We operate high-voltage substations and need a wheeled inspection robot that patrols the yard, reads gauges and measures the temperature of live equipment.
We will run the robots ourselves, and our own fitters will repair them at our cost.

1. Volume is 150 a year. The price aim is USD 30,000 each, with all tooling paid off by the first year's machines.
2. It must pass a 650 mm gap with its cameras in any position. Length and height may each be 1,100 mm at most.
3. Mass is 110 kg at most, so that four people can lift it into a van.
4. It drives at 1 m/s on concrete and gravel, on slopes up to 20 degrees and over 40 mm kerbs. It must turn round on a path 1.2 m wide.
5. It runs 5 hours on a charge. Our 36 V chargers give 15 A and must refill it within 5 hours. It may draw 1,300 W at most when driving on level ground, turns included.
6. It carries one camera for gauges and one for temperature, up to 1 kg each. They must see in every direction, from 25 degrees below level to 80 above.
7. The cameras must reach the next target within 5 seconds, and return to a stored direction within 0.2 degrees.
8. It works outdoors to IP55, from -20 to 40 °C, with a clear view in rain and frost.
9. It finds its own way between stored points and slows near obstacles. If it touches something it must stop, yet still be able to back away.
10. Anyone nearby must be able to stop it. Without power it must stay put on a slope, and a fitter must be able to free it and push it.
11. One fitter with hand tools must be able to change the battery in the yard within 15 minutes. Wearing parts should be standard trade items.

The designer's answer:

## What the yard asks of each wheel

I expect about 90 kg, and I check the drives at the 110 kg limit too. A 20 degree slope pulls with 90 × 9.81 × sin 20° = 302 N, and gravel drags with 0.08 × 883 N × cos 20° = 66 N. On wheels of 150 mm radius that is 55 N m in all, or 28 N m each if the two lower wheels do all the work. Climbing a 40 mm kerb takes 221 N × 0.102 m = 22.5 N m per front wheel.

The path width settles the steering. With car steering at 30 degrees of lock, a 370 mm wheelbase needs a circle of at least 2 × (641 + 257) mm = 1.8 m. Four fixed wheels that turn by skidding need 0.99 m. The price is scrub: 0.8 × 221 N × 185/210 × 0.15 m = 23 N m per wheel. At 110 kg the worst of these cases is 34 N m.

## Four drives in a narrow hull

Each wheel has its own 400 W servo motor and 40:1 reducer, rated at 32 N m and 45 N m peak. At 3,000 rpm the wheel turns at 75 rpm, which is 1.18 m/s. A ratio of 20:1 would double the speed, but also the power of a skid turn, and break the 1,300 W limit.

The hull is 330 mm wide. In line with the axle, the reducer face lies 47 mm inside the hull's side and the motor is 134 mm long. That makes 181 mm before any reducer, against 165 mm to the middle. So the reducers are right-angled and the motors stand upright.

The reducer carries almost no wheel load. A 20 mm axle of 42CrMo4 runs in two 6204 bearings, 20 mm apart in a turned 6061 housing. The worst case is a 110 kg robot skidding on two wheels: 540 N down and 432 N sideways on each. This bends the axle with about 70 N m at the hub's keyseat, or some 110 MPa. Doubled for the notch, that is under half the fatigue strength of about 500 MPa, if the steel is quenched and tempered. The outer bearing takes (65,000 + 540 × 38) / 20 = 4.3 kN, against a static rating of about 6.5 kN. A slit clamp coupling joins axle and reducer without play. It grips to about 58 N m, above the drive's 45 N m peak.

There is no suspension. The 300 mm pneumatic tyres give a little, but on rough ground one wheel can go light.

## Two towers with the battery between them

One tower would be simpler. But the cameras and lamp reach 966 mm, and a 162 mm scanner on top makes 1,128 mm, which is too high. So the scanner gets its own mast at the rear, and the cameras stand on a pedestal at the front. The gap between them is the way out for the battery, 150 × 270 × 240 mm and 18 kg, which stands low in the hull.

The mast costs some view. Each camera, looking level, loses a sector of nearly 30 degrees towards one rear quarter. The mast also blinds the scanner ahead, so it maps the rear and sides. Ten sonars in the lid and four in the pedestal watch the near field.

## Sheet metal, because tooling must pay off in a year

At 150 machines, moulds for hull and lid would add more to each one than cutting and bending do. Hull, deck, lid and mast are therefore laser-cut, bent and welded 5052 sheet: 4 mm for the side plates, 3 mm for the floor and end walls, 2 mm for the mast's outer walls. Only the wheel trim is injection-moulded, since 600 a year share one tool.

The pedestal and the head's base are sand-cast A356. The head housing and the camera front caps are investment-cast, because they combine thin walls with shapes that sheet can't give. The camera tubes are sawn from one extrusion.

## Aiming two cameras without brakes

Both cameras sit on one hollow tilt shaft, so one drive aims both. Pan and tilt use the same unit: a size 17 stepper motor, a 2:1 belt and a 60-tooth worm wheel, 120:1 in all. A planetary gear would be more efficient, but would need a brake to hold its aim. The worm's 4 degree lead locks by itself.

| Axis | Needed | Available |
|---|---|---|
| Pan | about 2 N m: 15 kg set 25 mm off the axis on a 20 degree slope, plus the start | 0.1 × 120 × 0.42 = 5 N m at 60 deg/s |
| Tilt | 3 N m at most: 8 kg set less than 40 mm off the axis | 0.24 × 120 × 0.42 = 12 N m at 30 deg/s |

Encoders read the output shafts, so belt and worm errors don't reach the reading. Backlash of 0.05 mm at the wheel's 37.6 mm radius is 0.08 degrees. The worm carrier slides 0.5 mm each way, so a fitter can take up wear. Mast and pedestal each sit on two dowels 90 mm apart, and go back to their old direction after a repair.

A slip ring lets the head turn without end. The camera leads run through the hollow tilt shaft and twist there.

## Power, stopping and cables

The pack is 36 V, 50 Ah, or 1,800 Wh. Computer, sensors, lamp and heaters take about 110 W, which leaves 250 W on average for driving over 5 hours. Level gravel asks about 0.08 × 883 N × 1.18 m/s / 0.72 = 116 W.

Two stop buttons, on the left rear and right front corners, lie in one loop. Either of them opens it, which drops the drive contactor and disables the drivers, and the motor brakes close. Each brake holds 0.75 × 40 = 30 N m at the wheel. A pressure-sensitive edge on each bumper blocks only its own direction of travel. A key switch under the hatch lifts the brakes for pushing, as long as the battery, a charger or a portable pack feeds the 24 V supply.

Cables pass the battery along both side walls and rise through a trunk under each tower. Bushes and raised collars keep water out where they cross the deck.

## Building and mending it

The hull is welded, its axle seats are bored, and it is coated. Axle housings go in from outside, reducers from inside and motors from above. Head, mast and lid are built up on the deck, which then goes on as one unit with eight M5 screws, reached from below the rim.

For a battery change, the fitter undoes four star knobs and four strap screws, pulls the plugs and lifts the pack out by its straps. A motor needs the deck off, with both towers on it. That is a two-person job, and the price of a closed deck.

## Check against the brief

The model below doesn't have the side edges and the four-wheel stop on touch of item 9 yet, nor the portable pack of item 10. It can't be released without them.

1. **Price and tooling:** not costed; parts, and tooling over 150 machines, have to be added up before release. Bent sheet, a single injection mould, shared head drives and bought motors serve the aim.
2. **Size:** length and height met; width to be worked out with the side edges of item 9. Length is 910 mm, width 513 mm without those edges and height 966 mm at the worst tilt. The turning head sweeps less than 550 mm.
3. **Mass:** met by estimate at 90 kg, to be weighed. There are four handles.
4. **Driving:** speed met at 1.18 m/s, turning met at 0.99 m. Slope and kerb are met on torque at 90 kg: 28 N m against 32 N m rated. At 110 kg the 34 N m is above the reducers' rating, though below their 45 N m peak, so their life has to be worked out. The belly, 50 mm up, clears the kerb's edge by some 20 mm. Grip and tipping are to be tested.
5. **Energy:** 5 hours is likely by the sum above with a warm pack, to be tested. At -20 °C its smaller capacity and its heater's draw have to be worked out. Charging takes about 50 / (15 - 3) = 4.2 hours: met above freezing. In frost the pack's heater has to warm it first, and that time is to be tested. A skid turn at full speed draws about 4 × 23.4 N m × 7.85 rad/s / 0.72 + 110 W = 1,130 W. Rolling drag on gravel adds 116 W, which leaves 4% on a guessed friction: not shown until measured. If it is over, the turning speed has to come down.
6. **View:** tilt met, -30 to +90 degrees. Pan is endless, but all-round view is missed from about 11 degrees above level downwards, because of the mast's shadow. The robot has to turn a little to clear it. Does the buyer accept that? If not, the mast has to be shortened and the pedestal raised, and the scanner's view and the height, against 1,100 mm, worked out anew.
7. **Aiming:** the full tilt range takes 4 seconds plus ramps, and half a turn of pan 3 seconds: met. The 0.2 degrees is to be tested.
8. **Weather:** to be tested. Both windows are heated and hooded, but only the gauge camera has a wiper. If drops upset the thermal reading, that camera needs one too.
9. **Route and contact:** to be tested, except that a touch at the side or in a turn is missed. The sensitive edges guard the ends, not the sides, and in a turn on the spot they stop only the wheels of one side. Each side needs one as well, outside the wheels, and any touch there, or in a turn, must stop all four wheels and leave only the way back open. How wide this makes the robot has to be worked out against the 650 mm gap.
10. **Stopping:** holding is met: the four brakes give 120 N m, and a 20 degree slope asks 55 N m at 110 kg. Release is met only while something feeds the 24 V supply. In a robot that stands in the yard with a flat battery the brakes would stay shut, so a portable 36 V, 4 Ah pack that can give 8 A has to come with each robot. It isn't in the model yet. It plugs into the charging socket, with the flat battery's main switch off. Even at the 24 V converter's full 240 W, and 90% efficiency, it lasts 144 × 0.9 / 240 = 0.54 hours. A stop for anyone nearby is met. With one button, on the left rear corner, someone on the far side would have to walk round, so the second is on the right front corner. It sits 320 mm up, above the 300 mm tyre, where the hand stays clear.
11. **Battery change:** hand tools suffice; the time is to be tested. Bearings, seals, belts and tyres are trade items. The worms are made to drawing, so a stock one has to be found.

design.py (build123d, millimetres) builds the pieces and their assembly, and ends with product, the parts list, where each made piece names the folder of its shop programs. Its other words: bodies: what moves as one, the first standing still; joins: how the copies of a body hold; joints: a tree, each at 0 in the pose drawn; couples: gears, screws, belts and cables; rolls: how it runs on the floor; cables: drawn only; order: each copy with the way it comes from, and how far; show: about six seconds of the product at work; along: threaded on before the wire is fixed; yearly: how many are made in a year; spec: the ratings, loads, sizes and flows of such a product; drives: what moves each axis; tools: tool points with their payload. Part 1 of 5:

FILE: design.py
"""Four-wheeled substation inspection robot: skid-steer base, scanner mast and pan-tilt head with two cameras."""

from functools import cache
from math import acos, asin, atan2, cos, degrees, hypot, pi, radians, sin, sqrt, tan

from build123d import *


# ---------------------------------------------------------------- pose
PAN, TILT = -46, 26
WHEEL_TURNS = (84, 54, 66, 78)

# ---------------------------------------------------------------- standard parts
PITCH = {2: 0.4, 3: 0.5, 4: 0.7, 5: 0.8, 6: 1, 8: 1.25, 10: 1.5, 16: 2}
CLEAR = {2: 2.4, 3: 3.4, 4: 4.5, 5: 5.5, 6: 6.6, 8: 9}
HEX_KEY = {2: 1.5, 3: 2.5, 4: 3, 5: 4, 6: 5, 8: 6}
CAP_HEAD = {2: 3.8, 3: 5.5, 4: 7, 5: 8.5, 6: 10, 8: 13}
BUTTON_HEAD = {3: 5.7, 4: 7.6, 5: 9.5, 6: 10.5}
SINK = 2.24  # ISO 10642 head, times d
CLINCH = {4: (5.4, 7.9, 2), 5: (6.4, 8.7, 2), 6: (8.7, 11, 4)}  # shank, body, height
STANDOFF_D, STANDOFF_H = 4.2, 8
BEARING_OD, BEARING_SEAT = 47, 46.98  # 6204, 6005 and 7005, in N7 seats
BOARD_T, BOARD_HOLE, BOARD_EDGE, BOARD_R = 1.6, 3.2, 5, 3
THIN, SHEET = 2, 3
GASKET_T, FOAM_T, GASKET_GAP = 1.2, 1.5, 1  # rubber under stiff covers, foam under thin ones
LEAD_IN, CENTRE_DEPTH, RING_GROOVE_W, RING_LEAD_ANGLE = 0.5, 2.5, 2.65, 30
DOWEL, DOWEL_PROUD, DOWEL_PRESS, DOWEL_SLIP = (4, 12), 5, 3.98, 4.02  # ISO 2338; how far it stands out; its reamed holes
REAM_STOCK, REAM_RUN_OUT = 0.2, 0.6

# ---------------------------------------------------------------- hull
HULL_X, HULL_Y, HULL_CORNER = 334, 165, 52
BELLY_Z, END_Z, HULL_TOP = 50, 110, 367
BELLY_X = 210
LEDGE_X = BELLY_X + END_Z - BELLY_Z
SIDE_T = 4
SIDE_X, END_Y, INNER_Y = HULL_X - HULL_CORNER, HULL_Y - HULL_CORNER, HULL_Y - SIDE_T
RIM_T, RIM_OUTER, RIM_INNER = 5, (342, 180, 56), (316, 147, 39)  # half length, half width, corner
DECK_GASKET_T, DECK_GAP, DECK_LAND = 3, 2, (329, 160, 46.6)  # the gasket lies inboard of the screws
DECK_Z = HULL_TOP + RIM_T + DECK_GAP
DECK_TOP = DECK_Z + SHEET
DECK_SCREWS = [(x, y) for x in (-278, -45, 45, 278) for y in (-172, 172)]
OPENING = (216, 284)  # the battery's way in
BATTERY_X, BATTERY = 8, (150, 270, 240)  # it lifts out between mast and pedestal
BULKHEAD_X, BULKHEAD_FLANGE = 77, 30  # from the battery's middle
TRAY_LIP, TRAY_FLARE = 30, (160.5, 68)  # the lips flare out to the side plates, and lead the pack in
BATTERY_PAD, PAD_SQUEEZE = (130, 30, 6), 2
BATTERY_Z = BELLY_Z + SHEET + THIN + BATTERY_PAD[2] - PAD_SQUEEZE
BATTERY_TOP = BATTERY_Z + BATTERY[2]
STRAP_X, STRAP_Y, STRAP_T = 92, 85, 4
CHANNEL_Y, CHANNEL_Z = 134, 222  # the cables pass the bulkheads along both sides
EDGE_LEAD_D, GROMMET_D = 4, 10.5
SHELF_Z, SHELF_T = 131, 4
SHELF_TOP = SHELF_Z + SHELF_T
REAR_SHELF_X, FRONT_SHELF_X = (-280, -204), (BATTERY_X + BULKHEAD_X + SHEET, 170)
SWITCHGEAR_X = 140
SWITCHGEAR = {"contactor": (-112, 56, (40, 42, 56, 16)), "resistor": (-53, 34, (16, 22, 15, 1)), "diodes": (4, 52, (40, 40, 22, 2)), "converter": (92, 96, (40, 82, 50, 2))}  # y, distance of its screws, body
FUSE_Y, FUSE_SCREWS, FUSE_BLOCK, FUSES = -30, 64, (22, 52, 24), {"drives": -10, "charge": 11, "converter": 20}  # on the front bulkhead, under the hatch
MAXI_FUSE, BLADE_FUSE = (8.9, 29.2, 21.6), (19.1, 5.1, 12.3)  # bodies of ISO 8820-3 type E (20 to 100 A) and type C (to 40 A)
INERTIAL_UNIT, INERTIAL_LEAD_Z = (22, 36, 20), 14  # on the rear bulkhead, in the holes that take the fuse block on the front one
RELEASE_AT, RELEASE_D = (95, 40), 12  # the brake release switch on the rear bulkhead, under the hatch
FOOT_T = 3  # of the switchgear
STOP_Z, FRONT_STOP_Z, SOCKET_Z, STOP_D, SOCKET_D = 272, 320, 298, 22, 30  # the front button stands above the tyre
FAN_Y, FAN_Z, FAN_HOLES, FAN_FILTER_T = -50, 270, 50, 3
FAN_HOOD = (104, 86, 35)
FAN_HOOD_Y, FAN_HOOD_SCREWS = -58, [(38, -25), (38, 25)]
DOCK_Z, DOCK_SCREWS, DOCK_T = 250, 84, 7
DRIVER_Z, DRIVER_SCREWS = 266, [(-26, -20), (26, -20)]

# electronics trays
TRAY_X, TRAY_L, LOWER_TRAY_W, LOWER_TRAY_T, UPPER_TRAY_W = -252, 96, 276, 4, 236
MOUNT_H, MOUNTS = 15, [(x, y) for x in (-16, 36) for y in (-128, 128)]
PILLAR_H, PILLARS = 58, [(x, y) for x in (-36, 36) for y in (-110, 110)]
COMPUTER_Y, COMPUTER_SCREWS = -34, [(x, y) for x in (-30, 30) for y in (-50, 50)]
SWITCH_Y, SWITCH_SCREWS = 70, [(-30, 0), (30, 0)]
COMPUTER, SWITCH, SOCKET_ROWS, NETWORK_PLUG = (84, 132, 46), (84, 62, 42), (12, 29), (16, 22, 13)
COMPUTER_SOCKETS = {"network": (-20, 0), "supply": (-20, 1), "inertial unit": (0, 0), "USB": (0, 1), "microphone": (20, 1)}  # x and row, on the end toward the right side
SWITCH_SOCKETS = {"computer": (-20, 0), "supply": (-20, 1), "scanner": (0, 0), "bridge": (0, 1), "thermal": (20, 0), "zoom": (20, 1)}  # on the end toward the left side
MAIN_BOARD, MAIN_BOARD_Y, HEAD_BOARD, PLUG_H = (88, 100), 53, (74, 80), 9
POWER_PLUGS = {"coil": (27, -42), "supply": (14, -42), "head": (2, -42), "front edge": (-9, -42), "right drivers": (-23, -42), "release": (-36, -28), "fan": (-36, -14), "computer": (-36, 0),
               "switch": (-36, 14), "rear edge": (-36, 28), "stop": (-25, 42), "front stop": (37, 0), "control": (-8, 42), "scanner": (8, 42), "left drivers": (23, 42)}
CONTROL_PLUGS = {"wing sonars": (26, 42), "front sonars": (13, 42), "lamp": (0, 42), "rear sonars": (10, 28), "aerial": (-6, 28), "USB": (-26, -42), "supply": (-6, -42),
                 "battery": (25, -42), "right bus": (37, -20), "head": (37, 0), "left bus": (37, 20)}
HEAD_PLUGS = {"supply": (-8, -32), "network": (-21, -32), "pan motor": (20, -32), "pan encoder": (6, -32), "tilt motor": (29, -3), "tilt encoder": (-29, -12), "zoom": (-12, 32), "thermal": (12, 32)}

# bumpers
BUMPER_CENTRE, BUMPER_REACH, BUMPER_R, BUMPER_SWEEP, BUMPER_Z = 20, 417, 790, 36, 157
RAIL_DEPTH, RAIL_H, RAIL_WALL, RAIL_LIP, EDGE_DEPTH = 14, 23, 2, 5, 24
RAIL_Z = BUMPER_Z - RAIL_H / 2
BRACKET, BRACKET_Y, BRACKET_HOLES = (54, 46, 46), 86, (16, 40)

# ---------------------------------------------------------------- wheels; z runs outward from the hull's side
AXLES_X, TYRE_D = (-158, 212), 300
TYRE_MID, TYRE_W, TREAD_BLOCKS, TREAD_DEPTH = 45, 76, 40, 3.5
RIM_R, RIM_FLANGE_R, RIM_BEND, BEAD_HALF, WHEEL_DISC_Z = 101.2, 112, 4.5, 32, 58  # 8 inch rim, bead seat 202.4
WHEEL_BOLT_R, TRIM_SCREW_R, SPOKES = 45, 38, 5
BEAD_GRIP = 0.4  # the beads are this much smaller in radius than their seats
RIM_BOLT_R, RIM_BOLT_ANGLE, VALVE_R, VALVE_SLOT = 84, 14, 78, (10, 4.5)  # the bolts lie behind the spokes, the valve in a window
TRIM_R, TRIM_Z, TRIM_WALL, TRIM_BOLT_R, TRIM_CHANNEL_Z = 118, 80, 2.5, 44, 5
HUB_PILOT = 40
# the drive behind each wheel
REDUCER_Z, REDUCER_BOLT_R, REDUCER_RATIO, MOTOR_OFFSET, MOTOR_SEAT = -47, 35, 40, 70, 62
BELL_D, HOUSING_FLANGE_D, HOUSING_FLANGE_T, HOUSING_BOLT_R, NOSE_D, NOSE_END = 80, 116, 8, 50, 58, 45
BELL_SEAT, HOUSING_RING, HOUSING_RING_Z = BELL_D + 0.05, 77, -3.3  # O-ring 77 x 2
REDUCER_SEAT, BELL_WINDOW = 50.1, (38, (-40, -19), 5.5)  # the reducer finds its place on the coupling before its screws are tightened; the window is for the clamp screws
WHEEL_BEARINGS_Z, WHEEL_BEARING_W = (0, 20), 14
CIRCLIP_Z = WHEEL_BEARINGS_Z[1] + WHEEL_BEARING_W
CIRCLIP_GROOVE = (49.5, 1.85)  # DIN 472, 47 x 1.75
WHEEL_SEAL_Z = 37.5
HUB_FLANGE_Z, HUB_FACE, HUB_END = 47, WHEEL_DISC_Z - SHEET, WHEEL_DISC_Z + SHEET
AXLE_ENDS, AXLE_THREAD_Z = (-19, 85), 57
COUPLING_Z, COUPLING_L, COUPLING_D = -41, 40, 36
CLAMP_Y, CLAMP_SEAT, CLAMP_SCREWS_Z, CLAMP_SLIT, CLAMP_CROSS_SLIT = 12.5, (5, 8), (7, 16, 26, 35), 1, (3, 20.5)  # screw line; x and y of the heads' rebate; y and z where the cross slit starts
SMALL_KEY, HUB_KEY = (5, 16, 3), (6, 20, 3.5)  # DIN 6885: width, length, depth in the shaft
AXLE_KEY_Z, HUB_KEY_Z = -10, 45.5

# ---------------------------------------------------------------- lid
LID_EDGE, LID_TOP_EDGE, LID_Z, LID_TOP = (360, 196, 64), (278, 114, 20), 366, 449
LID_SEAM, PLATE_T = 127, 8
SONAR_Z, SONAR_Y, CUP_D, CUP_WALL, CUP_L = 412, 64, 38, 2, 36
FITTING_Z = 375.5  # of handles and knobs on the slope
HANDLE_X, HANDLE_SCREWS, HANDLE_T, KNOB_X = 198, 45, 4, 77
LUG_T, LUG_H, LUG_HEEL, LUG_SCREW_Y, LUG_NOTCH = 12, 22, 112, 138, (112, 167)
STATUS_LAMP = (217, 433)
HATCH_X, HATCH_TOP, HATCH_LIFT, HATCH_RAIL_Y = 118, 409, 7, 160
HATCH_LIP_Y, HATCH_LIP_H, HATCH_RELIEF = 153, 20, (2, 5)  # the lip at each end: half length and depth; width and depth of its bend reliefs
COAMING, HATCH_GASKET_T, HATCH_GASKET_R, HATCH_SQUEEZE = (113, 148), 4, 3, 1.2
HATCH_GASKET = (2 * (HATCH_X - 2 * THIN), 2 * COAMING[1] + 8)  # it lies on the flat between the lips' bends
HATCH_GASKET_OPENING = [2 * half - 14 for half in COAMING]
HATCH_GASKET_Z = HATCH_TOP - THIN - HATCH_GASKET_T
POSTS, POST = [(139, -92), (139, 92), (245, -60), (245, 60)], (20, 30)
POST_H = LID_TOP - SHEET - DECK_TOP
POST_NOTCH, POST_SEAM, POST_HOLES = (12, 4, 4), (13, 1.5, 0.5), (18, 24, 4)  # width, height, depth; drop, width, depth; spacing, drop, diameter
TRUNK_X, TRUNK, TRUNK_R, TRUNK_H = 179, (100, 150), 4, POST_H - DECK_GAP
TRUNK_GASKET, TRUNK_GASKET_OPENING = ([size + more for size in TRUNK] for more in (2, -14))
WEEP_D, WEEP_Z = 5, 4
TOWER_X, TOWER_Z, TOWER_HOLE = 196, LID_TOP + PLATE_T, 52
TOWER_SCREWS = [(x, y) for x in (165, 240) for y in (-30, 30)]
TOWER_DOWELS = [(200, -45), (200, 45)]
DOWEL_SLOT = (4.05, 0.5)  # mast and pedestal take the first dowel in a hole, the second in a slot that points at it: width, and travel each way
DECK_HOLE, LEAD_HOLE, VENT_D, VENTS = 48, 6.5, 40, [(286, -70), (286, 70)]
LID_LEADS = {"front sonars": (255, 94), "lamp": (255, -94), "rear sonars": (-255, 94), "aerial": (-236, 106)}  # where they pass the deck
AERIAL_POST_X, AERIAL_POST_Z, AERIAL_POST_TOP, AERIAL_POST_SCREWS = 213, 423, 490, 14

# ---------------------------------------------------------------- mast
MAST_FRONT, MAST_BACK, MAST_Y, MAST_CORNER, MAST_TOP = -147, -259, 75, 18, 868
HOOD_BACK, HOOD_CORNER, HOOD_Z, HOOD_RISE, HOOD_KNEE = -340, 40, 654, 31, -242
SHELL_FRONT, SPINE_BACK = MAST_FRONT - MAST_CORNER, -236
SHELL_PLAY = 0.5  # a side, over the spine
SPINE_Y, SPINE_TOP, SPINE_T, MAST_CAP_T, MAST_FOOT_T = MAST_Y - THIN - SHELL_PLAY, MAST_TOP - THIN - 2 * SHELL_PLAY, 4, 5, 8
SLOT_Z, SLOT_FRONT, SHADE_TIP = (798, 829), -248, -376
SCANNER_X, SCANNER_Z, SCANNER_SCREWS = -268, 696, [(x, y) for x in (-32, 6) for y in (-28, 28)]
MAST_SCREWS, MAST_FRONT_SCREW_Z = [(-177, 486), (-226, 486), (-226, 602), (-177, 658), (-177, 831)], 831
BLOCK_AT, BLOCK, BLOCK_FLANGE, BLOCK_BOSS, BLOCK_AERIAL = (-201.5, 556), (62, 68, 43), 6, 38, 26
BLOCK_SCREWS = [(x, y) for x in (-24.5, 24.5) for y in (-24, 24)]
MICROPHONE_Z, MICROPHONE_D = 603, 16
BRIDGE_Z, BRIDGE_X, BRIDGE_BRACKET, BRIDGE_HOLES, BRIDGE_TOP_SCREW = 522, -108, (51, 56, 34), (22, 42), 138
MAST_LEAD_Z, MAST_LEAD_HOLE = BRIDGE_Z - 18, 14
MAST_CABLES = {"supply": (-186, -14, 5), "scanner": (-186, 14, 4), "bridge": (-190, 0, 4), "microphone": (-207, -4, 4)}  # x, y and diameter in the mast's foot

# ---------------------------------------------------------------- pedestal and head
PEDESTAL, WING_Y, WING_Z = (168, 162, 150), 148, (57, 111)
PEDESTAL_WALL, PEDESTAL_FLOOR, PEDESTAL_BORE = 5, 10, 52
PEDESTAL_SCREWS = [(y, z) for y in (-70, 70) for z in (23, 126)] + [(y, 84) for y in (-139, 139)]
PEDESTAL_SONARS = [(y, 84) for y in (-118, -72, 72, 118)]
BASE_Z, BASE_FLANGE, BASE_T, BASE_BLOCK, BASE_H, BASE_BOLT = TOWER_Z + PEDESTAL[2], 148, 8, 102, 49, 60
BASE_DOWELS = [(-50, 0), (50, 0)]
NECK_H = 16
HEAD_Z = BASE_Z + BASE_H + NECK_H
HEAD_BACK, HEAD_FRONT, HEAD_Y, HEAD_WALL, HEAD_FLOOR, HEAD_BACK_R = -110, 74, 84, 4, 10, 70
TILT_X, TILT_Z, BARREL_Z, BARREL_R = 22, 128, 119, 80
HEAD_TOP = BARREL_Z + BARREL_R
COVER_T = 8
COVER_Y = HEAD_Y - COVER_T
COVER_SCREWS = [(-75, 5), (55, 5), (-103, 128), (-86, 172), (40, 190), (95, 115)]
COVER_DOWELS, COVER_PAD_D = [(-92, 5), (38, 5)], 7  # the cover is screwed down on six pads, which stand in the gasket
TOP_COVER_X, TOP_COVER, TOP_OPENING = -12, (100, 138), (80, 114)
TOP_SCREWS = [(x, y) for x in (-42, 42) for y in (-63, 63)]
# inside the head
HEAD_BOARD_AT, HEAD_BOARD_Y = (-50, 116), -72
SPOT_FACE, SEAT_STOCK, CARRIER_SEAT, CARRIER_PAD = 1, 1, HEAD_FLOOR + 1, (-94, -38)  # both faces of the floor are machined where the pan drive stands
BREATHER_AT = (52, 40)
CARTRIDGE_D, PAN_FLANGE_D, PAN_FLANGE_T, PAN_BOLT_R, PAN_SEAL_Z, PAN_CARTRIDGE_TOP = 58, 84, 10, 35.5, -2.5, 40
PAN_BEARINGS_Z, HEAD_BEARING_W, SPINDLE_FOOT_D, SPINDLE_BOLT_R, SPINDLE_Z = (0, 22), 12, 50, 19, (-23, -11, 67)
TILT_FLANGE_D, TILT_FLANGE_T, TILT_BOLT_R, TILT_BEARING_Z = 80, 3, 34.5, -18
HOLLOW_D, TILT_BORE, TILT_SHAFT_END, TILT_HUB_Z, TILT_KEY_Y, SHAFT_WINDOW = 15, 16, 118, (4, 12, 34), 102, (12, 30, -20)
TILT_KEY, TILT_FLOAT, TILT_HUB_D, HUB_NOSE_D, HUB_NOSE_Z, TILT_SEAL_Z = (5, 20, 3), 0.5, 70, 35, -4.5, -4
SHAFT_CLIP_GROOVE = (23.9, 1.3)  # DIN 471, 25 x 1.2
HUB_LOCK_ANGLE, HUB_LOCK_L, HUB_LOCK_RELIEF, DIMPLE = 45, 20, 10, (2, 2, 3.5)  # a cone-point screw on each side of the key; drill, depth and countersink of its dimple
CARTRIDGE_RING, HUB_RING = 55, 37  # O-rings 55 x 2 and 37 x 2
PAN_RING_Z, TILT_RING_Z, HUB_RING_Z = 3, -5.3, 16
MODULE, WHEEL_TEETH, WORM_D, PRESSURE_ANGLE, BACKLASH = 1.25, 60, 17, 20, 0.05
LEAD_ANGLE = degrees(asin(MODULE / WORM_D))
WORM_LEAD = pi * MODULE / cos(radians(LEAD_ANGLE))
WORM_X, WORM_Z, WORM_HALF, WORM_ROOT, WORM_TOOL_TIP = -46.1, 36, 13, 7, 0.88
WORM_WHEEL_Z, WORM_WHEEL_L, WORM_WHEEL_FACE, WORM_WHEEL_D = 23, 24, (8, 18), 79
CARRIER_BASE, CARRIER_H, CARRIER_CHEEK, CARRIER_X = 8, 58, (25, 35), (-100, -32)
CARRIER_SCREWS, MESH_SETTING = [(x, y) for x in (-88, -52) for y in (-14, 14)], 0.5  # in slots: the carrier slides so far each way, to set the backlash and take up wear
GUIDE_DOWELS, GUIDE_PROUD, GUIDE_SLOT = [(-84, 0), (-60, 0)], 4, (40, 4.05, 4.5)  # they guide it and take the worm's thrust; length, width and depth of its slot
BELT_CENTRES, PULLEY_TEETH, BELT_W = 33.4, (36, 18), 9  # HTD 150-3M
STEPPER_X, STEPPER_HOLES, STEPPER_SHAFT, STEPPER_FLAT = WORM_X - BELT_CENTRES, 31, 24, 20  # NEMA 17
WORM_SHOULDER, PULLEY_Y, PULLEY_L, PULLEY_SCREW_Z = 29.5, 36.5, 19.5, 16
WORM_SETTING, BELT_SETTING = 0.3, 0.5  # what the nut behind the pulley takes up; how far the motor slides each way
READ_HEAD_X, READ_HEAD_SCREWS, SLIP_RING_SCREWS = 27, 8, 22
SLIP_RING_STUB, SLIP_RING_SLEEVE = (8, 13), (8, -12)  # diameter and length; length and place of the soft sleeve that turns it
TILT_RANGE, TILT_OVERRUN, STOP_R, STOP_ARM_W, STOP_ARM_T, BUFFER_D, BUFFER_L = (-30, 90), 3, 42, 10, 6, 12, 26

# ---------------------------------------------------------------- cameras; z runs along the line of sight
CAMERA_Y, TUBE_R, TUBE_UP, TUBE_KNEE, TUBE_FLOOR, TUBE_SOLE = 156, 58, 14, -26, -48, 38
TUBE_Z, TUBE_WALL, TUBE_PAD = (-148, 96), 3.5, 7
SADDLE_Y, SADDLE_Z, SADDLE_T = (TUBE_KNEE, 25), (-90, 92), 2
TUBE_PORTS = [(-46, 39), (46, 39), (-43, -33), (43, -33)]
HUB_SCREWS = [(x, y) for x in (-25.5, 25.5) for y in (-12, 4)]
CAP_T, VISOR_L, VISOR_FLARE, REAR_CAP_T, REAR_CAP_RIM = 10, 27, 8, 12, 5
WINDOW_D, PANE_D, PANE_T, PANE_SEAT, RETAINER_BOLT_R, GERMANIUM_D = 78, 85, 4, 5.6, 46, 50
HEATER, HEATER_TAB_ANGLE = (62, 77, 0.3), 65
WIPER_AT, WIPER_PARK, WIPER_SWEEP, WIPER_BLADE, WIPER_SQUEEZE = (-42.5, -14), 76, 70, (16, 76, 4), 0.2  # the blade's radii and height
WIPER_LEAF, WIPER_KNEES, WIPER_FREE = (6, 0.5, 2.5), (9, 38), 2.5  # width, thickness, bend radius; its two bends; bent so many degrees further, it presses with 1.3 N
WIPER_BOSS, WIPER_BOSS_Z, WIPER_BOSS_SCREWS = (12, 7.5), CAP_T + 1, [(-4, 0), (4, 0)]
WIPER_MOTOR_D, WIPER_MOTOR_L, WIPER_PILOT, WIPER_MOTOR_SCREWS, WIPER_SHAFT, WIPER_FLAT, WIPER_BUSH = 16, 58, 6, 12, (3, 20), 1, (4.5, 8)
SLED_Y, SLED_W, SLED_END, SLED_SCREWS, MODULE_Z, MODULE_SCREWS = -22, 44, 76, [(-12, 0), (12, 0)], 32, [(0, -12), (0, 28)]
SLED_SPLAY, SLED_FOOT, DOVETAIL_TOP, PLUNGERS_Z, PLUNGER = 65, -42.8, -36, (0, 40), (20, 0.8)  # two spring plungers press the sled's splayed legs up into a dovetail in the tube
DESICCANT, DESICCANT_Z = (36, 8, 50), -80
LAMP_D, LAMP_Z, LAMP_RAIL, LAMP_RAIL_Z = 56, (-38, 92), (24, 9), (-88, 88)
LAMP_SCREWS_Z, LAMP_SCREW_SEAT, LAMP_RAIL_SCREWS_Z, LAMP_LEAD_Z, LAMP_LEAD_HOLE = (-12, 66), 4, (-80, -58), -69, 8
LAMP_DOWEL_Z, LAMP_DOWEL_DEPTH = 30, 4.5


# ================================================================ features
def facing(point, normal, x_dir=None):
    """A place whose z is the normal."""
    return Location(Plane(point, x_dir=x_dir, z_dir=normal))


def spots(points, z=0, down=False):
    """Places on a level face, which looks up or down."""
    return [Location((x, y, z), (180 * down, 0, 0)) for x, y in points]


def polar(radius, angle):
    return radius * cos(radians(angle)), radius * sin(radians(angle))


def circle_of(radius, count, first=0):
    return [polar(radius, first + 360 * k / count) for k in range(count)]


def square_of(a, b=None):
    return [(x * a / 2, y * (b or a) / 2) for x in (-1, 1) for y in (-1, 1)]


def board_holes(size):
    return square_of(size[0] - 2 * BOARD_EDGE, size[1] - 2 * BOARD_EDGE)


def outline(points):
    """A sketch through the points; a third number rounds that corner."""
    area = sum(a[0] * b[1] - a[1] * b[0] for a, b in zip(points, [*points[1:], points[0]]))
    with BuildSketch() as sketch:
        Polygon(*[p[:2] for p in (points if area > 0 else points[::-1])], align=None)
        for x, y, radius in (p for p in points if len(p) == 3 and p[2]):
            fillet(sketch.vertices().sort_by_distance((x, y, 0))[0], radius)
    return sketch.sketch


def rounded(sketch, radius):
    """The sketch with all its sharp corners rounded."""
    ends = [(edge @ k, edge % k) for edge in sketch.edges() for k in (0, 1)]
    with BuildSketch() as result:
        add(sketch)
        ways = {corner: [way for at, way in ends if (at - Vector(corner)).length < 0.001] for corner in result.vertices()}
        fillet([corner for corner, (a, b) in ways.items() if a.cross(b).length > 0.1], radius)
    return result.sketch


def mirrored(half):
    """Both halves of an outline that is symmetric about its first axis."""
    return [*half, *[(p[0], -p[1], *p[2:]) for p in half[::-1]]]


def octagon_corners(x, y, corner, radius=0):
    return mirrored([(x, y - corner, radius), (x - corner, y, radius), (corner - x, y, radius), (-x, y - corner, radius)])


def octagon(*sizes):
    return outline(octagon_corners(*sizes))


def strip(points, thickness):
    """The section of bent sheet that lies left of the points; a third number is an inside radius other than the thickness."""
    ways = [(Vector(*b[:2]) - Vector(*a[:2])).normalized() for a, b in zip(points, points[1:])]
    near, far = [], []
    for point, a, b in zip(points, [ways[0], *ways], [*ways, ways[-1]]):
        turn, inside = a.cross(b).Z, (point[2] if len(point) == 3 else thickness)
        shift = Vector(-a.Y - b.Y, a.X + b.X) * (thickness / (1 + a.dot(b)))
        bent = abs(turn) > 1e-6
        near.append((point[0], point[1], bent * (inside + thickness * (turn > 0))))
        far.append((point[0] + shift.X, point[1] + shift.Y, bent * (inside + thickness * (turn < 0))))
    return outline(near + far[::-1])


def turned(profile):
    """The half section of a round piece, from (diameter, z)."""
    return Plane.XZ * outline([(p[0] / 2, *p[1:]) for p in profile])


def centre_hole(z, inward):
    return [(2 * CENTRE_DEPTH * tan(radians(30)), z), (0, z + inward * CENTRE_DEPTH)]


def holes(places, d, depth, sink=0, counterbore=None):
    """Holes into the faces at the places, plain, countersunk to a diameter or counterbored (diameter, depth)."""
    mouth = [(sink, 0), (d, (d - sink) / 2)] if sink else [(counterbore[0], 0), (counterbore[0], -counterbore[1]), (d, -counterbore[1])] if counterbore else [(d, 0)]
    tool = Solid.revolve(turned([(0, 0), *mouth, (d, -depth), (0, -depth)]).face(), 360, Axis.Z)
    with Locations(*places):
        add(tool, mode=Mode.SUBTRACT)


def stepped(places, d, depth, core, floor):
    """Blind holes that are finished to a depth, over a pilot drill that goes deeper and ends in its point."""
    tool = Solid.revolve(turned([(0, 0), (d, 0), (d, -depth), (core, -depth), (core, -floor), (0, -floor - 0.3 * core)]).face(), 360, Axis.Z)
    with Locations(*places):
        add(tool, mode=Mode.SUBTRACT)


def tapped(places, d, depth):
    stepped(places, d, depth, d - PITCH[d], depth + 3 * PITCH[d])


def reamed(places, d, depth):
    stepped(places, d, depth, round(d) - REAM_STOCK, depth + REAM_RUN_OUT)


def ring_lead_in(places, d):
    """A shallow cone at the mouth of bores, which squeezes an O-ring in."""
    tool = Solid.revolve(turned([(0, 0), (d + 2 * LEAD_IN, 0), (d, -LEAD_IN / tan(radians(RING_LEAD_ANGLE))), (0, -LEAD_IN / tan(radians(RING_LEAD_ANGLE)))]).face(), 360, Axis.Z)
    with Locations(*places):
        add(tool, mode=Mode.SUBTRACT)


def ring_groove(d, root, z):
    """The groove of an O-ring in a spigot, as points of its profile."""
    return [(d, z), (root, z), (root, z + RING_GROOVE_W), (d, z + RING_GROOVE_W)]


def slotted(places, width, travel, depth):
    """Slots into the faces at the places, in which a screw slides so far each way along x."""
    with Locations(*places):
        add(Solid.extrude(slot(width + 2 * travel, width).face(), (0, 0, -depth)), mode=Mode.SUBTRACT)


def block(x, y, z, radius=0, mode=Mode.ADD):
    """A box between the limits, its upright edges rounded."""
    extrude(Plane.XY.offset(z[0]) * outline([(x[0], y[0], radius), (x[1], y[0], radius), (x[1], y[1], radius), (x[0], y[1], radius)]), z[1] - z[0], mode=mode)


def around(size):
    return -size / 2, size / 2


def slot(length, width):
    with BuildSketch() as sketch:
        SlotOverall(length, width)
    return sketch.sketch


def hexagon(flats):
    return outline(circle_of(flats / sqrt(3), 6))


def keyseat(key, shaft_d, z):
    """A closed keyseat on the +x side of a shaft along z."""
    extrude(Plane((shaft_d / 2 - key[2], 0, z), (0, 0, 1), (1, 0, 0)) * slot(key[1], key[0]), key[2], mode=Mode.SUBTRACT)


def keyway_top(key, bore):
    return bore / 2 + key[0] - key[2] + 0.3


def keyway(key, bore, z):
    block((0, keyway_top(key, bore)), around(key[0]), z, mode=Mode.SUBTRACT)


# ================================================================ hull
def corner_place(side, z):
    """The middle of a rear corner face of the hull."""
    return facing((HULL_CORNER / 2 - HULL_X, side * (HULL_Y - HULL_CORNER / 2), z), (-1, side, 0), (0, 0, 1))


def rear_place(y, z):
    return facing((-HULL_X, y, z), (-1, 0, 0), (0, -1, 0))


FAN_HOOD_PLACES = [rear_place(FAN_HOOD_Y, FAN_Z) * p for p in spots(FAN_HOOD_SCREWS)]
STOP_PLACES = [corner_place(1, STOP_Z), Rot(0, 0, 180) * corner_place(1, FRONT_STOP_Z)]  # left rear, right front


def make_side_plate():
    with BuildPart() as plate:
        extrude(outline([(-SIDE_X, HULL_TOP), (-SIDE_X, END_Z), (-LEDGE_X, END_Z, SHEET), (-BELLY_X, BELLY_Z, 2 * SHEET), (BELLY_X, BELLY_Z, 2 * SHEET),
                         (LEDGE_X, END_Z, SHEET), (SIDE_X, END_Z), (SIDE_X, HULL_TOP)]), SIDE_T)
        for axle in AXLES_X:
            holes(spots([(axle, TYRE_D / 2)], SIDE_T), BELL_SEAT, SIDE_T)
            ring_lead_in(spots([(axle, TYRE_D / 2)], SIDE_T) + spots([(axle, TYRE_D / 2)], down=True), BELL_SEAT)  # on both faces, so that it serves both sides
            holes(spots([(axle + x, TYRE_D / 2 + z) for x, z in circle_of(HOUSING_BOLT_R, 4, 45)], SIDE_T), CLINCH[6][0], SIDE_T)
            holes(spots([(axle + x, DRIVER_Z + z) for x, z in DRIVER_SCREWS], SIDE_T), CLEAR[4], SIDE_T)
    return plate.part


def end_wall_section(way):
    back = SHEET / sqrt(2)  # the corner welds lie in an open vee
    return strip([(way * x, way * y) for x, y in mirrored([(SIDE_X + back, back - HULL_Y), (HULL_X, -END_Y)])], SHEET)


def make_rear_wall():
    with BuildPart() as wall:
        extrude(Plane.XY.offset(END_Z) * end_wall_section(-1), HULL_TOP - END_Z)
        holes([corner_place(1, STOP_Z)], STOP_D + 0.5, SHEET)
        holes([corner_place(-1, SOCKET_Z)], SOCKET_D + 0.5, SHEET)
        holes([rear_place(FAN_Y, FAN_Z)], 56, SHEET)
        holes([rear_place(FAN_Y, FAN_Z) * p for p in spots(square_of(FAN_HOLES))], CLEAR[4], SHEET)
        holes(FAN_HOOD_PLACES, CLINCH[4][0], SHEET)
        holes([rear_place(0, RAIL_Z)], GROMMET_D, SHEET)
    return wall.part


DOCK_PLACE = facing((HULL_X, 0, DOCK_Z), (1, 0, 0), (0, 1, 0))
DOCK_SCREW_PLACES = [DOCK_PLACE * Pos(x, 0) for x in around(DOCK_SCREWS)]


def make_front_wall():
    with BuildPart() as wall:
        extrude(Plane.XY.offset(END_Z) * end_wall_section(1), HULL_TOP - END_Z)
        holes([DOCK_PLACE], 20, SHEET)
        holes(DOCK_SCREW_PLACES, CLINCH[4][0], SHEET)
        holes([facing((HULL_X, 0, RAIL_Z), (1, 0, 0))], GROMMET_D, SHEET)
        holes([STOP_PLACES[1]], STOP_D + 0.5, SHEET)
    return wall.part


def make_floor():
    with BuildPart() as floor:
        extrude(Plane.XZ * strip([(-HULL_X, END_Z), (-LEDGE_X, END_Z), (-BELLY_X, BELLY_Z), (BELLY_X, BELLY_Z), (LEDGE_X, END_Z), (HULL_X, END_Z)], SHEET), INNER_Y, both=True)
        extrude(octagon(HULL_X - SHEET, INNER_Y, HULL_CORNER - 2.7), HULL_TOP, mode=Mode.INTERSECT)
        fillet(floor.edges().filter_by(Axis.Z).filter_by(lambda e: abs(e.center().X) > HULL_X - SHEET - 0.1), SHEET)
    return floor.part


def deck_plan():
    """The outline of rim frame and deck, notched for the lugs behind the handles."""
    length, y = LUG_NOTCH
    with BuildSketch() as sketch:
        add(octagon(*RIM_OUTER, 6))
        with Locations(*square_of(2 * HANDLE_X, 2 * RIM_OUTER[1])):
            RectangleRounded(length, 2 * (RIM_OUTER[1] - y), 3, mode=Mode.SUBTRACT)
    return sketch.sketch


def make_rim_frame():
    with BuildPart() as rim:
        with BuildSketch():
            add(deck_plan())
            add(octagon(*RIM_INNER, 10), mode=Mode.SUBTRACT)
        extrude(amount=RIM_T)
        holes(spots(DECK_SCREWS, RIM_T), CLEAR[5], RIM_T)
    return rim.part


def make_deck_gasket():
    with BuildPart() as gasket:
        with BuildSketch():
            add(octagon(*DECK_LAND, 10))
            add(octagon(*RIM_INNER, 10), mode=Mode.SUBTRACT)
        extrude(amount=DECK_GASKET_T)
    return gasket.part


FUSE_HOLES = [(STRAP_X, FUSE_Y + y) for y in around(FUSE_SCREWS)]


def make_bulkhead():
    with BuildPart() as wall:
        extrude(Plane.XZ * strip([(BULKHEAD_X + BULKHEAD_FLANGE, BATTERY_TOP), (BULKHEAD_X, BATTERY_TOP), (BULKHEAD_X, BELLY_Z + SHEET)], SHEET), INNER_Y, both=True)
        holes(spots([(STRAP_X, y) for y in (-STRAP_Y, STRAP_Y)], BATTERY_TOP), CLINCH[5][0], SHEET)
        holes(spots(FUSE_HOLES, BATTERY_TOP), CLINCH[4][0], SHEET)
        holes(spots([RELEASE_AT], BATTERY_TOP), RELEASE_D + 0.3, SHEET)
        for way in (-1, 1):
            extrude(Plane.YZ * outline([(way * CHANNEL_Y, CHANNEL_Z, 8), (way * HULL_Y, CHANNEL_Z), (way * HULL_Y, HULL_TOP), (way * CHANNEL_Y, HULL_TOP)]), HULL_X, both=True, mode=Mode.SUBTRACT)
    return wall.part


def make_battery_tray():
    y = BATTERY[1] / 2 + THIN + 2.5
    lip = [(y, 0), (y, TRAY_LIP), TRAY_FLARE]
    with BuildPart() as tray:
        extrude(Plane.YZ * strip([(-y, z) for y, z in lip[::-1]] + lip, THIN), BATTERY[0] / 2 - 10, both=True)
    return tray.part


def make_battery_strap():
    with BuildPart() as strap:
        block(around(2 * STRAP_X + 14), around(30), (0, STRAP_T), 4)
        holes(spots([(-STRAP_X, 0), (STRAP_X, 0)], STRAP_T), CLEAR[5], STRAP_T)
    return strap.part


def make_rear_shelf():
    with BuildPart() as shelf:
        block(REAR_SHELF_X, (-INNER_Y, INNER_Y), (0, SHELF_T))
        holes(spots([(TRAY_X + x, y) for x, y in MOUNTS], SHELF_T), 4, SHELF_T)
    return shelf.part


SWITCHGEAR_SCREWS = [(SWITCHGEAR_X, y + side) for y, span, _ in SWITCHGEAR.values() for side in around(span)]


def make_front_shelf():
    with BuildPart() as shelf:
        block(FRONT_SHELF_X, (-INNER_Y, INNER_Y), (0, SHELF_T))
        holes(spots(SWITCHGEAR_SCREWS, SHELF_T), 4, SHELF_T)
    return shelf.part


def make_lower_tray():
    with BuildPart() as tray:
        extrude(octagon(TRAY_L / 2, LOWER_TRAY_W / 2, 20, 4), LOWER_TRAY_T)
        units = [(x, COMPUTER_Y + y) for x, y in COMPUTER_SCREWS] + [(x, SWITCH_Y + y) for x, y in SWITCH_SCREWS]
        holes(spots(MOUNTS + units, LOWER_TRAY_T), CLEAR[4], LOWER_TRAY_T)
        holes(spots(PILLARS, LOWER_TRAY_T), 4, LOWER_TRAY_T)
    return tray.part


TRAY_STANDOFFS = [(x, side + y) for side in (-MAIN_BOARD_Y, MAIN_BOARD_Y) for x, y in board_holes(MAIN_BOARD)]


def make_upper_tray():
    with BuildPart() as tray:
        block(around(TRAY_L), around(UPPER_TRAY_W), (0, THIN), 6)
        holes(spots(PILLARS, THIN), CLEAR[4], THIN)
        holes(spots(TRAY_STANDOFFS, THIN), STANDOFF_D, THIN)
    return tray.part


def bare_board(size):
    with BuildPart() as board:
        block(around(size[0]), around(size[1]), (0, BOARD_T), BOARD_R)
        holes(spots(board_holes(size), BOARD_T), BOARD_HOLE, BOARD_T)
    return board.part


def make_power_board():
    return bare_board(MAIN_BOARD)


def make_control_board():
    return bare_board(MAIN_BOARD)


def make_head_board():
    return bare_board(HEAD_BOARD)


def make_fan_hood():
    w, h, deep = FAN_HOOD
    with BuildPart() as hood:
        block(around(w), around(h), (0, deep), 3)
        chamfer(hood.faces().sort_by(Axis.Z)[-1].edges(), 2.5)
        block((3 - w / 2, w / 2 - 20), (-h / 2, h / 2 - 3), (0, deep - 3.5), mode=Mode.SUBTRACT)  # open below
        with Locations((-8.5, 2 - h / 2, deep / 2 - 1)), GridLocations(7.5, 0, 10, 1):  # finger guard
            Box(2, 4, deep - 2)
        holes(spots(FAN_HOOD_SCREWS, deep), CLEAR[4], deep, counterbore=(8, deep - 5))
    return hood.part


def channel_bracket(size, tip):
    """A channel, open below, that stands out along x; its cheeks taper to the tip."""
    length, width, height = size
    with BuildPart() as bracket:
        extrude(Plane.YZ * strip([(width / 2, -height), (width / 2, 0), (-width / 2, 0), (-width / 2, -height)], SHEET), length)
        if tip < height:
            extrude(Plane.XZ * outline([(length - 16, -height), (length, -height), (length, -tip)]), width, both=True, mode=Mode.SUBTRACT)
    return bracket.part


def make_bumper_bracket():
    with BuildPart() as bracket:
        add(channel_bracket(BRACKET, 24))
        holes(spots([(x, 0) for x in BRACKET_HOLES]), CLEAR[5], SHEET)
    return bracket.part


BUMPER_STUDS = [(HULL_X + x, y) for y in (-BRACKET_Y, BRACKET_Y) for x in BRACKET_HOLES]


def bumper_plate(way, neck):
    """The tread plate of one end, from the hull's wall out over the rail."""
    centre = way * BUMPER_CENTRE + BUMPER_REACH - BUMPER_R
    (tip_x, tip_y), (heel_x, heel_y) = (polar(r, BUMPER_SWEEP / 2) for r in (BUMPER_R + RAIL_DEPTH, BUMPER_R - 8))
    back = [(centre + tip_x, tip_y), (centre + heel_x, heel_y), *neck]
    with BuildPart() as plate:
        with BuildSketch():
            with BuildLine():
                Polyline(*mirrored(back))
                RadiusArc((centre + tip_x, -tip_y), back[0], -(BUMPER_R + RAIL_DEPTH))
            make_face()
            with Locations(*BUMPER_STUDS):
                Circle(2.5, mode=Mode.SUBTRACT)
        extrude(amount=SHEET, dir=(0, 0, 1))
    return plate.part


def make_front_bumper_plate():
    return bumper_plate(1, [(384, 240), (384, 195), (HULL_X + 1, END_Y)])


def make_rear_bumper_plate():
    return bumper_plate(-1, [(338, 240), (338, 195), (HULL_X + 1, END_Y)])


RAIL_SECTION = mirrored([(0, RAIL_H / 2), (RAIL_DEPTH, RAIL_H / 2), (RAIL_DEPTH, RAIL_H / 2 - RAIL_LIP), (RAIL_DEPTH - RAIL_WALL, RAIL_H / 2 - RAIL_LIP),
                         (RAIL_DEPTH - RAIL_WALL, RAIL_H / 2 - RAIL_WALL), (RAIL_WALL, RAIL_H / 2 - RAIL_WALL)])
RAIL_START = Plane.XZ.rotated((0, 0, -BUMPER_SWEEP / 2))


def make_bumper_rail():
    with BuildPart() as rail:
        revolve(RAIL_START * Pos(BUMPER_R, 0) * outline(RAIL_SECTION), Axis.Z, BUMPER_SWEEP)
        holes([facing((BUMPER_R - 1, 0, 0), (-1, 0, 0))], 7, RAIL_WALL + 2)
    return rail.part

def make_safety_edge():
    foot, neck, nose = RAIL_H / 2 - RAIL_WALL, RAIL_H / 2 - RAIL_LIP - 0.2, RAIL_DEPTH + EDGE_DEPTH
    with BuildPart() as edge:
        revolve(RAIL_START * Pos(BUMPER_R, 0) * outline(mirrored([(RAIL_DEPTH - 6, foot), (RAIL_DEPTH - RAIL_WALL, foot), (RAIL_DEPTH - RAIL_WALL, neck), (RAIL_DEPTH + 0.2, neck),
                                                                 (RAIL_DEPTH + 0.2, 13.5, 2), (nose, 13.5, 12)])), Axis.Z, BUMPER_SWEEP)
    return edge.part


# ================================================================ wheel drive
HOUSING_PROFILE = [(51, REDUCER_Z), (BELL_D - 2, REDUCER_Z), (BELL_D, REDUCER_Z + 1), *ring_groove(BELL_D, HOUSING_RING, HOUSING_RING_Z), (BELL_D, 0),
                   (HOUSING_FLANGE_D - 1, 0), (HOUSING_FLANGE_D, 0.5), (HOUSING_FLANGE_D, HOUSING_FLANGE_T - 0.5), (HOUSING_FLANGE_D - 1, HOUSING_FLANGE_T),
                   (NOSE_D, HOUSING_FLANGE_T), (NOSE_D, NOSE_END - 1), (NOSE_D - 2, NOSE_END), (BEARING_OD + 1, NOSE_END), (BEARING_SEAT, NOSE_END - 0.5),
                   (BEARING_SEAT, CIRCLIP_Z + CIRCLIP_GROOVE[1]), (CIRCLIP_GROOVE[0], CIRCLIP_Z + CIRCLIP_GROOVE[1]), (CIRCLIP_GROOVE[0], CIRCLIP_Z), (BEARING_SEAT, CIRCLIP_Z), (BEARING_SEAT, 0),
                   (40, 0), (40, REDUCER_Z + 5), (REDUCER_SEAT, REDUCER_Z + 5), (REDUCER_SEAT, REDUCER_Z + 0.5)]


def make_axle_housing():
    with BuildPart() as housing:
        revolve(turned(HOUSING_PROFILE))
        holes(spots(circle_of(HOUSING_BOLT_R, 4, 45), HOUSING_FLANGE_T), CLEAR[6], HOUSING_FLANGE_T)
        holes(spots(circle_of(REDUCER_BOLT_R, 4, 45), HOUSING_FLANGE_T), CLEAR[5], HOUSING_FLANGE_T - REDUCER_Z)
        width, (low, high), radius = BELL_WINDOW
        with BuildSketch(Plane.XZ):
            with Locations((0, (low + high) / 2)):
                RectangleRounded(width, high - low, radius)
        extrude(amount=-BELL_D, mode=Mode.SUBTRACT)
    return housing.part


AXLE_PROFILE = [(0, AXLE_ENDS[0]), (15, AXLE_ENDS[0]), (15.98, AXLE_ENDS[0] + 0.5), (15.98, -1), (19, -1), (20.01, -0.5), (20.01, WHEEL_BEARING_W), (26, WHEEL_BEARING_W),
                (26, WHEEL_BEARINGS_Z[1]), (20.01, WHEEL_BEARINGS_Z[1]), (20.01, CIRCLIP_Z), (19.98, CIRCLIP_Z + 0.5), (19.98, AXLE_THREAD_Z - 0.5), (19, AXLE_THREAD_Z), (13, AXLE_THREAD_Z),
                (13, AXLE_THREAD_Z + 4), (16, AXLE_THREAD_Z + 4), (16, AXLE_ENDS[1] - 1.5), (13, AXLE_ENDS[1]), *centre_hole(AXLE_ENDS[1], -1)]


def make_axle():
    with BuildPart() as axle:
        revolve(turned(AXLE_PROFILE))
        keyseat(SMALL_KEY, 16, AXLE_KEY_Z)
        keyseat(HUB_KEY, 20, HUB_KEY_Z)
    return axle.part


def sleeve_profile(outside, bore, length, edge=0.5):
    return [(bore + 2 * edge, 0), (outside - 2 * edge, 0), (outside, edge), (outside, length - edge), (outside - 2 * edge, length), (bore + 2 * edge, length), (bore, length - edge), (bore, edge)]


COUPLING_PROFILE = sleeve_profile(COUPLING_D, 16, COUPLING_L)
COUPLING_SCREWS = [facing((CLAMP_SEAT[0], CLAMP_Y, z), (1, 0, 0)) for z in CLAMP_SCREWS_Z]


def make_coupling():
    """A slit clamp: two class 10.9 screws on each shaft hold about 58 N m by friction, so the keys carry nothing until it slips."""
    r = COUPLING_D / 2
    with BuildPart() as coupling:
        revolve(turned(COUPLING_PROFILE))
        keyway(SMALL_KEY, 16, (0, COUPLING_L))
        block((CLAMP_SEAT[0], r), (CLAMP_SEAT[1], r), (0, COUPLING_L), mode=Mode.SUBTRACT)
        holes(COUPLING_SCREWS, 5, CLAMP_SEAT[0] + r, counterbore=(CLEAR[5], CLAMP_SEAT[0]))
        block(around(CLAMP_SLIT), (0, r), (0, COUPLING_L), mode=Mode.SUBTRACT)
        block((-r, r), (CLAMP_CROSS_SLIT[0], r), (CLAMP_CROSS_SLIT[1], CLAMP_CROSS_SLIT[1] + CLAMP_SLIT), mode=Mode.SUBTRACT)
    return coupling.part


HUB_PROFILE = [(21, CIRCLIP_Z), (28, CIRCLIP_Z), (30, CIRCLIP_Z + 2), (30, HUB_FLANGE_Z), (109, HUB_FLANGE_Z), (110, HUB_FLANGE_Z + 0.5), (110, HUB_FACE - 0.5), (109, HUB_FACE),
               (HUB_PILOT - 0.2, HUB_FACE), (HUB_PILOT - 0.2, HUB_END - 1), (HUB_PILOT - 2.2, HUB_END), (21, HUB_END), (20, HUB_END - 0.5), (20, CIRCLIP_Z + 0.5)]
WHEEL_BOLTS, TRIM_SCREWS = circle_of(WHEEL_BOLT_R, SPOKES), circle_of(TRIM_SCREW_R, SPOKES, 180 / SPOKES)


def make_hub():
    with BuildPart() as hub:
        revolve(turned(HUB_PROFILE))
        keyway(HUB_KEY, 20, (CIRCLIP_Z, HUB_END))
        holes(spots(WHEEL_BOLTS, HUB_FACE), 8, HUB_FACE - HUB_FLANGE_Z)
        holes(spots(TRIM_SCREWS, HUB_FACE), 3, HUB_FACE - HUB_FLANGE_Z)
    return hub.part


INNER_RIM_DEPTH, OUTER_RIM_DEPTH = WHEEL_DISC_Z - TYRE_MID + BEAD_HALF, TYRE_MID + BEAD_HALF - WHEEL_DISC_Z


RIM_BOLTS, VALVE_ANGLE = circle_of(RIM_BOLT_R, SPOKES, RIM_BOLT_ANGLE), 180 / SPOKES


def rim_half(depth, hand):
    """A spun dish: disc, bead seat and flange. The halves lie back to back, so their bolt holes and valve slots are handed."""
    with BuildPart() as rim:
        revolve(Plane.XZ * strip([(HUB_PILOT / 2, 0), (RIM_R, 0, RIM_BEND), (RIM_R, depth, RIM_BEND), (RIM_FLANGE_R, depth)], SHEET))
        holes(spots(WHEEL_BOLTS, SHEET), CLEAR[8], SHEET)
        holes(spots(TRIM_SCREWS, SHEET), CLEAR[3], SHEET)
        holes(spots([(x, hand * y) for x, y in RIM_BOLTS], SHEET), CLEAR[6], SHEET)
        with BuildSketch():
            with PolarLocations(RIM_R, 1, hand * VALVE_ANGLE):
                SlotCenterToCenter(2 * (RIM_R - VALVE_R), VALVE_SLOT[0])
        extrude(amount=VALVE_SLOT[1], mode=Mode.SUBTRACT)
    return rim.part


def make_inner_rim():
    return rim_half(INNER_RIM_DEPTH, -1)


def make_outer_rim():
    return rim_half(OUTER_RIM_DEPTH, 1)


# ================================================================ wheels
def make_tyre():
    r, side = TYRE_D / 2, TYRE_W / 2
    with BuildPart() as tyre:
        revolve(Plane.XZ * outline(mirrored([(RIM_R - BEAD_GRIP, BEAD_HALF, RIM_BEND), (RIM_FLANGE_R + 1, BEAD_HALF), (124, side, 14), (r, side, 15)])))
        revolve(Plane.XZ * outline(mirrored([(RIM_R + 3, 22, 5), (124, side - 7, 10), (r - 10, side - 7, 10)])), mode=Mode.SUBTRACT)  # the inner tube's air
        for z in (-19, 0, 19):
            revolve(turned([(TYRE_D - 2 * TREAD_DEPTH, z - 1.5), (TYRE_D + 2, z - 2), (TYRE_D + 2, z + 2), (TYRE_D - 2 * TREAD_DEPTH, z + 1.5)]), mode=Mode.SUBTRACT)
        for way, first in ((1, 0), (-1, 180 / TREAD_BLOCKS)):
            groove = Plane.XZ * outline([(r - TREAD_DEPTH + 0.3, 0), (r + 1, 0), (r + 1, way * (side + 1)), (r - 16, way * (side + 1)), (r - TREAD_DEPTH + 0.3, way * (side - 11))])
            with PolarLocations(0, TREAD_BLOCKS, first):
                add(Solid.extrude(Pos(0, -2) * groove.face(), (0, 4, 0)), mode=Mode.SUBTRACT)
        with BuildLine(Plane.XZ.rotated((0, 0, VALVE_ANGLE))) as valve:  # the bent valve of the inner tube
            FilletPolyline((RIM_R + 1.5, WHEEL_DISC_Z - TYRE_MID), (VALVE_R, WHEEL_DISC_Z - TYRE_MID), (VALVE_R, BEAD_HALF), radius=5)
        with BuildSketch(Plane(valve.line @ 0, z_dir=valve.line % 0)):
            Circle(3.5)
        sweep()
    return tyre.part


TRIM_FACE = [(0, 11.5), (53, 11), (55.4, 9.6), (55.6, 8.9), (57.2, 8.9), (57.4, 9.5), (104, 9.5), (206, 7.5), (214, 9.5, 4), (231, 8.5, 5), (2 * TRIM_R - 0.1, 1.6), (2 * TRIM_R, 0)]  # with the seam round the centre cap
TRIM_BACK = [(0, 9), (52, 8.5), (55, 7), (104, 7), (207, 5), (215, 7, 2), (227.5, 6.2, 2.5), (2 * (TRIM_R - TRIM_WALL), 0)]
TRIM_BOSS_Z = HUB_END - TRIM_Z
TRIM_BOLT = [(0, TRIM_CHANNEL_Z), (13.4, TRIM_CHANNEL_Z), (12.6, TRIM_CHANNEL_Z + 5, 1.2), (0, TRIM_CHANNEL_Z + 5)]
TRIM_BOLT_SEAM = [(13.6, TRIM_CHANNEL_Z), (13.8, TRIM_CHANNEL_Z - 0.7), (16.2, TRIM_CHANNEL_Z - 0.7), (16.4, TRIM_CHANNEL_Z)]
PRY_R, PRY_ANGLE, PRY_NOTCH = 25, 120, (7, 2.5, 9.4)  # length, width, floor


def trim_windows(grow):
    """The window between two pairs of spokes and the slot within a pair, both opening outward."""
    window = lambda g: outline([(56 - g, -6 - 0.6 * g, 3 + g), (93.5 + 0.6 * g, -25 - 1.5 * g, 1.5 + g), (100 + g, 0, 60), (93.5 + 0.6 * g, 25 + 1.5 * g, 1.5 + g), (56 - g, 6 + 0.6 * g, 3 + g)])
    gap = lambda g: outline([(x, y, 1 + g) for x, y in mirrored([(62 - g, 7.5 + g), (87 + g, 7.5 + g)])])
    lofted = lambda shape, flare: Solid.make_loft([(Pos(0, 0, z) * shape(grow + g)).wire() for z, g in ((-1, 0), (13, flare))], ruled=True)
    return [Rot(0, 0, 180 / SPOKES) * lofted(window, 3), lofted(gap, 1)]


def trim_channel(grow):
    """The sunk strip within a pair of spokes, from the bolt head out to the rim."""
    shape = lambda g: outline(mirrored([(TRIM_BOLT_R - 9 - g, 9 + g, 8.9 + g), (103 + g, 9 + g, 1.5 + g)]))
    return Solid.make_loft([(Pos(0, 0, z) * shape(grow + g)).wire() for z, g in ((TRIM_CHANNEL_Z - grow, 0), (13, 1.5))], ruled=True)


def make_trim():
    windows, walls = trim_windows(0), trim_windows(TRIM_WALL)
    with BuildPart() as trim:
        with BuildPart(mode=Mode.PRIVATE) as room:
            revolve(turned([*TRIM_BACK, (0, 0)]))
            with PolarLocations(0, SPOKES):
                add([*walls, trim_channel(TRIM_WALL)], mode=Mode.SUBTRACT)
        revolve(turned([*TRIM_FACE, (0, 0)]))
        with PolarLocations(0, SPOKES):
            add([*windows, trim_channel(0)], mode=Mode.SUBTRACT)
        add(room.part, mode=Mode.SUBTRACT)
        with PolarLocations(TRIM_BOLT_R, SPOKES):  # moulded bolt heads, cored from behind
            add(Solid.revolve(turned(TRIM_BOLT).face(), 360, Axis.Z))
            add(Solid.revolve(turned(TRIM_BOLT_SEAM).face(), 360, Axis.Z), mode=Mode.SUBTRACT)
        with BuildSketch(Plane.XY.offset(PRY_NOTCH[2])):
            with PolarLocations(PRY_R, 1, PRY_ANGLE):
                SlotOverall(*PRY_NOTCH[:2], rotation=90)
        extrude(amount=3, taper=-3, mode=Mode.SUBTRACT)
        with Locations(*spots(circle_of(TRIM_BOLT_R, SPOKES), TRIM_CHANNEL_Z - TRIM_WALL)):
            Cone(4.2, 3.8, 5, align=(Align.CENTER, Align.CENTER, Align.MIN), mode=Mode.SUBTRACT)
        with Locations(*spots(TRIM_SCREWS, TRIM_BOSS_Z)):
            Cone(4.4, 5, 8 - TRIM_BOSS_Z, align=(Align.CENTER, Align.CENTER, Align.MIN))
        with Locations(*spots(TRIM_SCREWS, TRIM_BOSS_Z + TRIM_WALL)):
            Cone(2.9, 3.3, 30, align=(Align.CENTER, Align.CENTER, Align.MIN), mode=Mode.SUBTRACT)
        holes(spots(TRIM_SCREWS, TRIM_BOSS_Z + TRIM_WALL), CLEAR[3], TRIM_WALL)
    return trim.part


# ================================================================ lid; each end is drawn as the front one
LID_SLOPE = degrees(atan2(LID_TOP - LID_Z, LID_EDGE[1] - LID_TOP_EDGE[1]))


def lid_edge_at(z):
    share = (z - LID_Z) / (LID_TOP - LID_Z)
    return [a + share * (b - a) for a, b in zip(LID_EDGE, LID_TOP_EDGE)]


def slope_place(x, side, z):
    """A place on a side slope of the lid; its x runs along the robot."""
    return facing((x, side * lid_edge_at(z)[1], z), (0, side * sin(radians(LID_SLOPE)), cos(radians(LID_SLOPE))), (1, 0, 0))


def lid_plan(x, y, corner, radius=0):
    return outline(mirrored([(x, y - corner, radius), (x - corner, y, radius), (LID_SEAM, y)]))


def sonar_places():
    """Where each sonar's level axis meets the outside of the lid: point, bearing and the facet's slope."""
    x, y, corner = lid_edge_at(SONAR_Z)
    run = (sum(LID_EDGE[:2]) - LID_EDGE[2] - sum(LID_TOP_EDGE[:2]) + LID_TOP_EDGE[2]) / sqrt(2)
    steep = degrees(atan2(LID_TOP - LID_Z, run))
    return [((x, side * SONAR_Y, SONAR_Z), 0, LID_SLOPE) for side in (-1, 0, 1)] + [((x - corner / 2, side * (y - corner / 2), SONAR_Z), side * 45, steep) for side in (-1, 1)]


def facet(point, bearing, slope):
    return Pos(point) * Rot(0, 0, bearing) * Rot(0, slope, 0)


HANDLE_PLACES = [slope_place(HANDLE_X, side, FITTING_Z) for side in (-1, 1)]
HANDLE_HOLES = [p * Pos(x, 0) for p in HANDLE_PLACES for x in (-HANDLE_SCREWS, HANDLE_SCREWS)]
STATUS_PLACE = slope_place(STATUS_LAMP[0], -1, STATUS_LAMP[1])
AERIAL_POST_PLACE = slope_place(AERIAL_POST_X, -1, AERIAL_POST_Z)
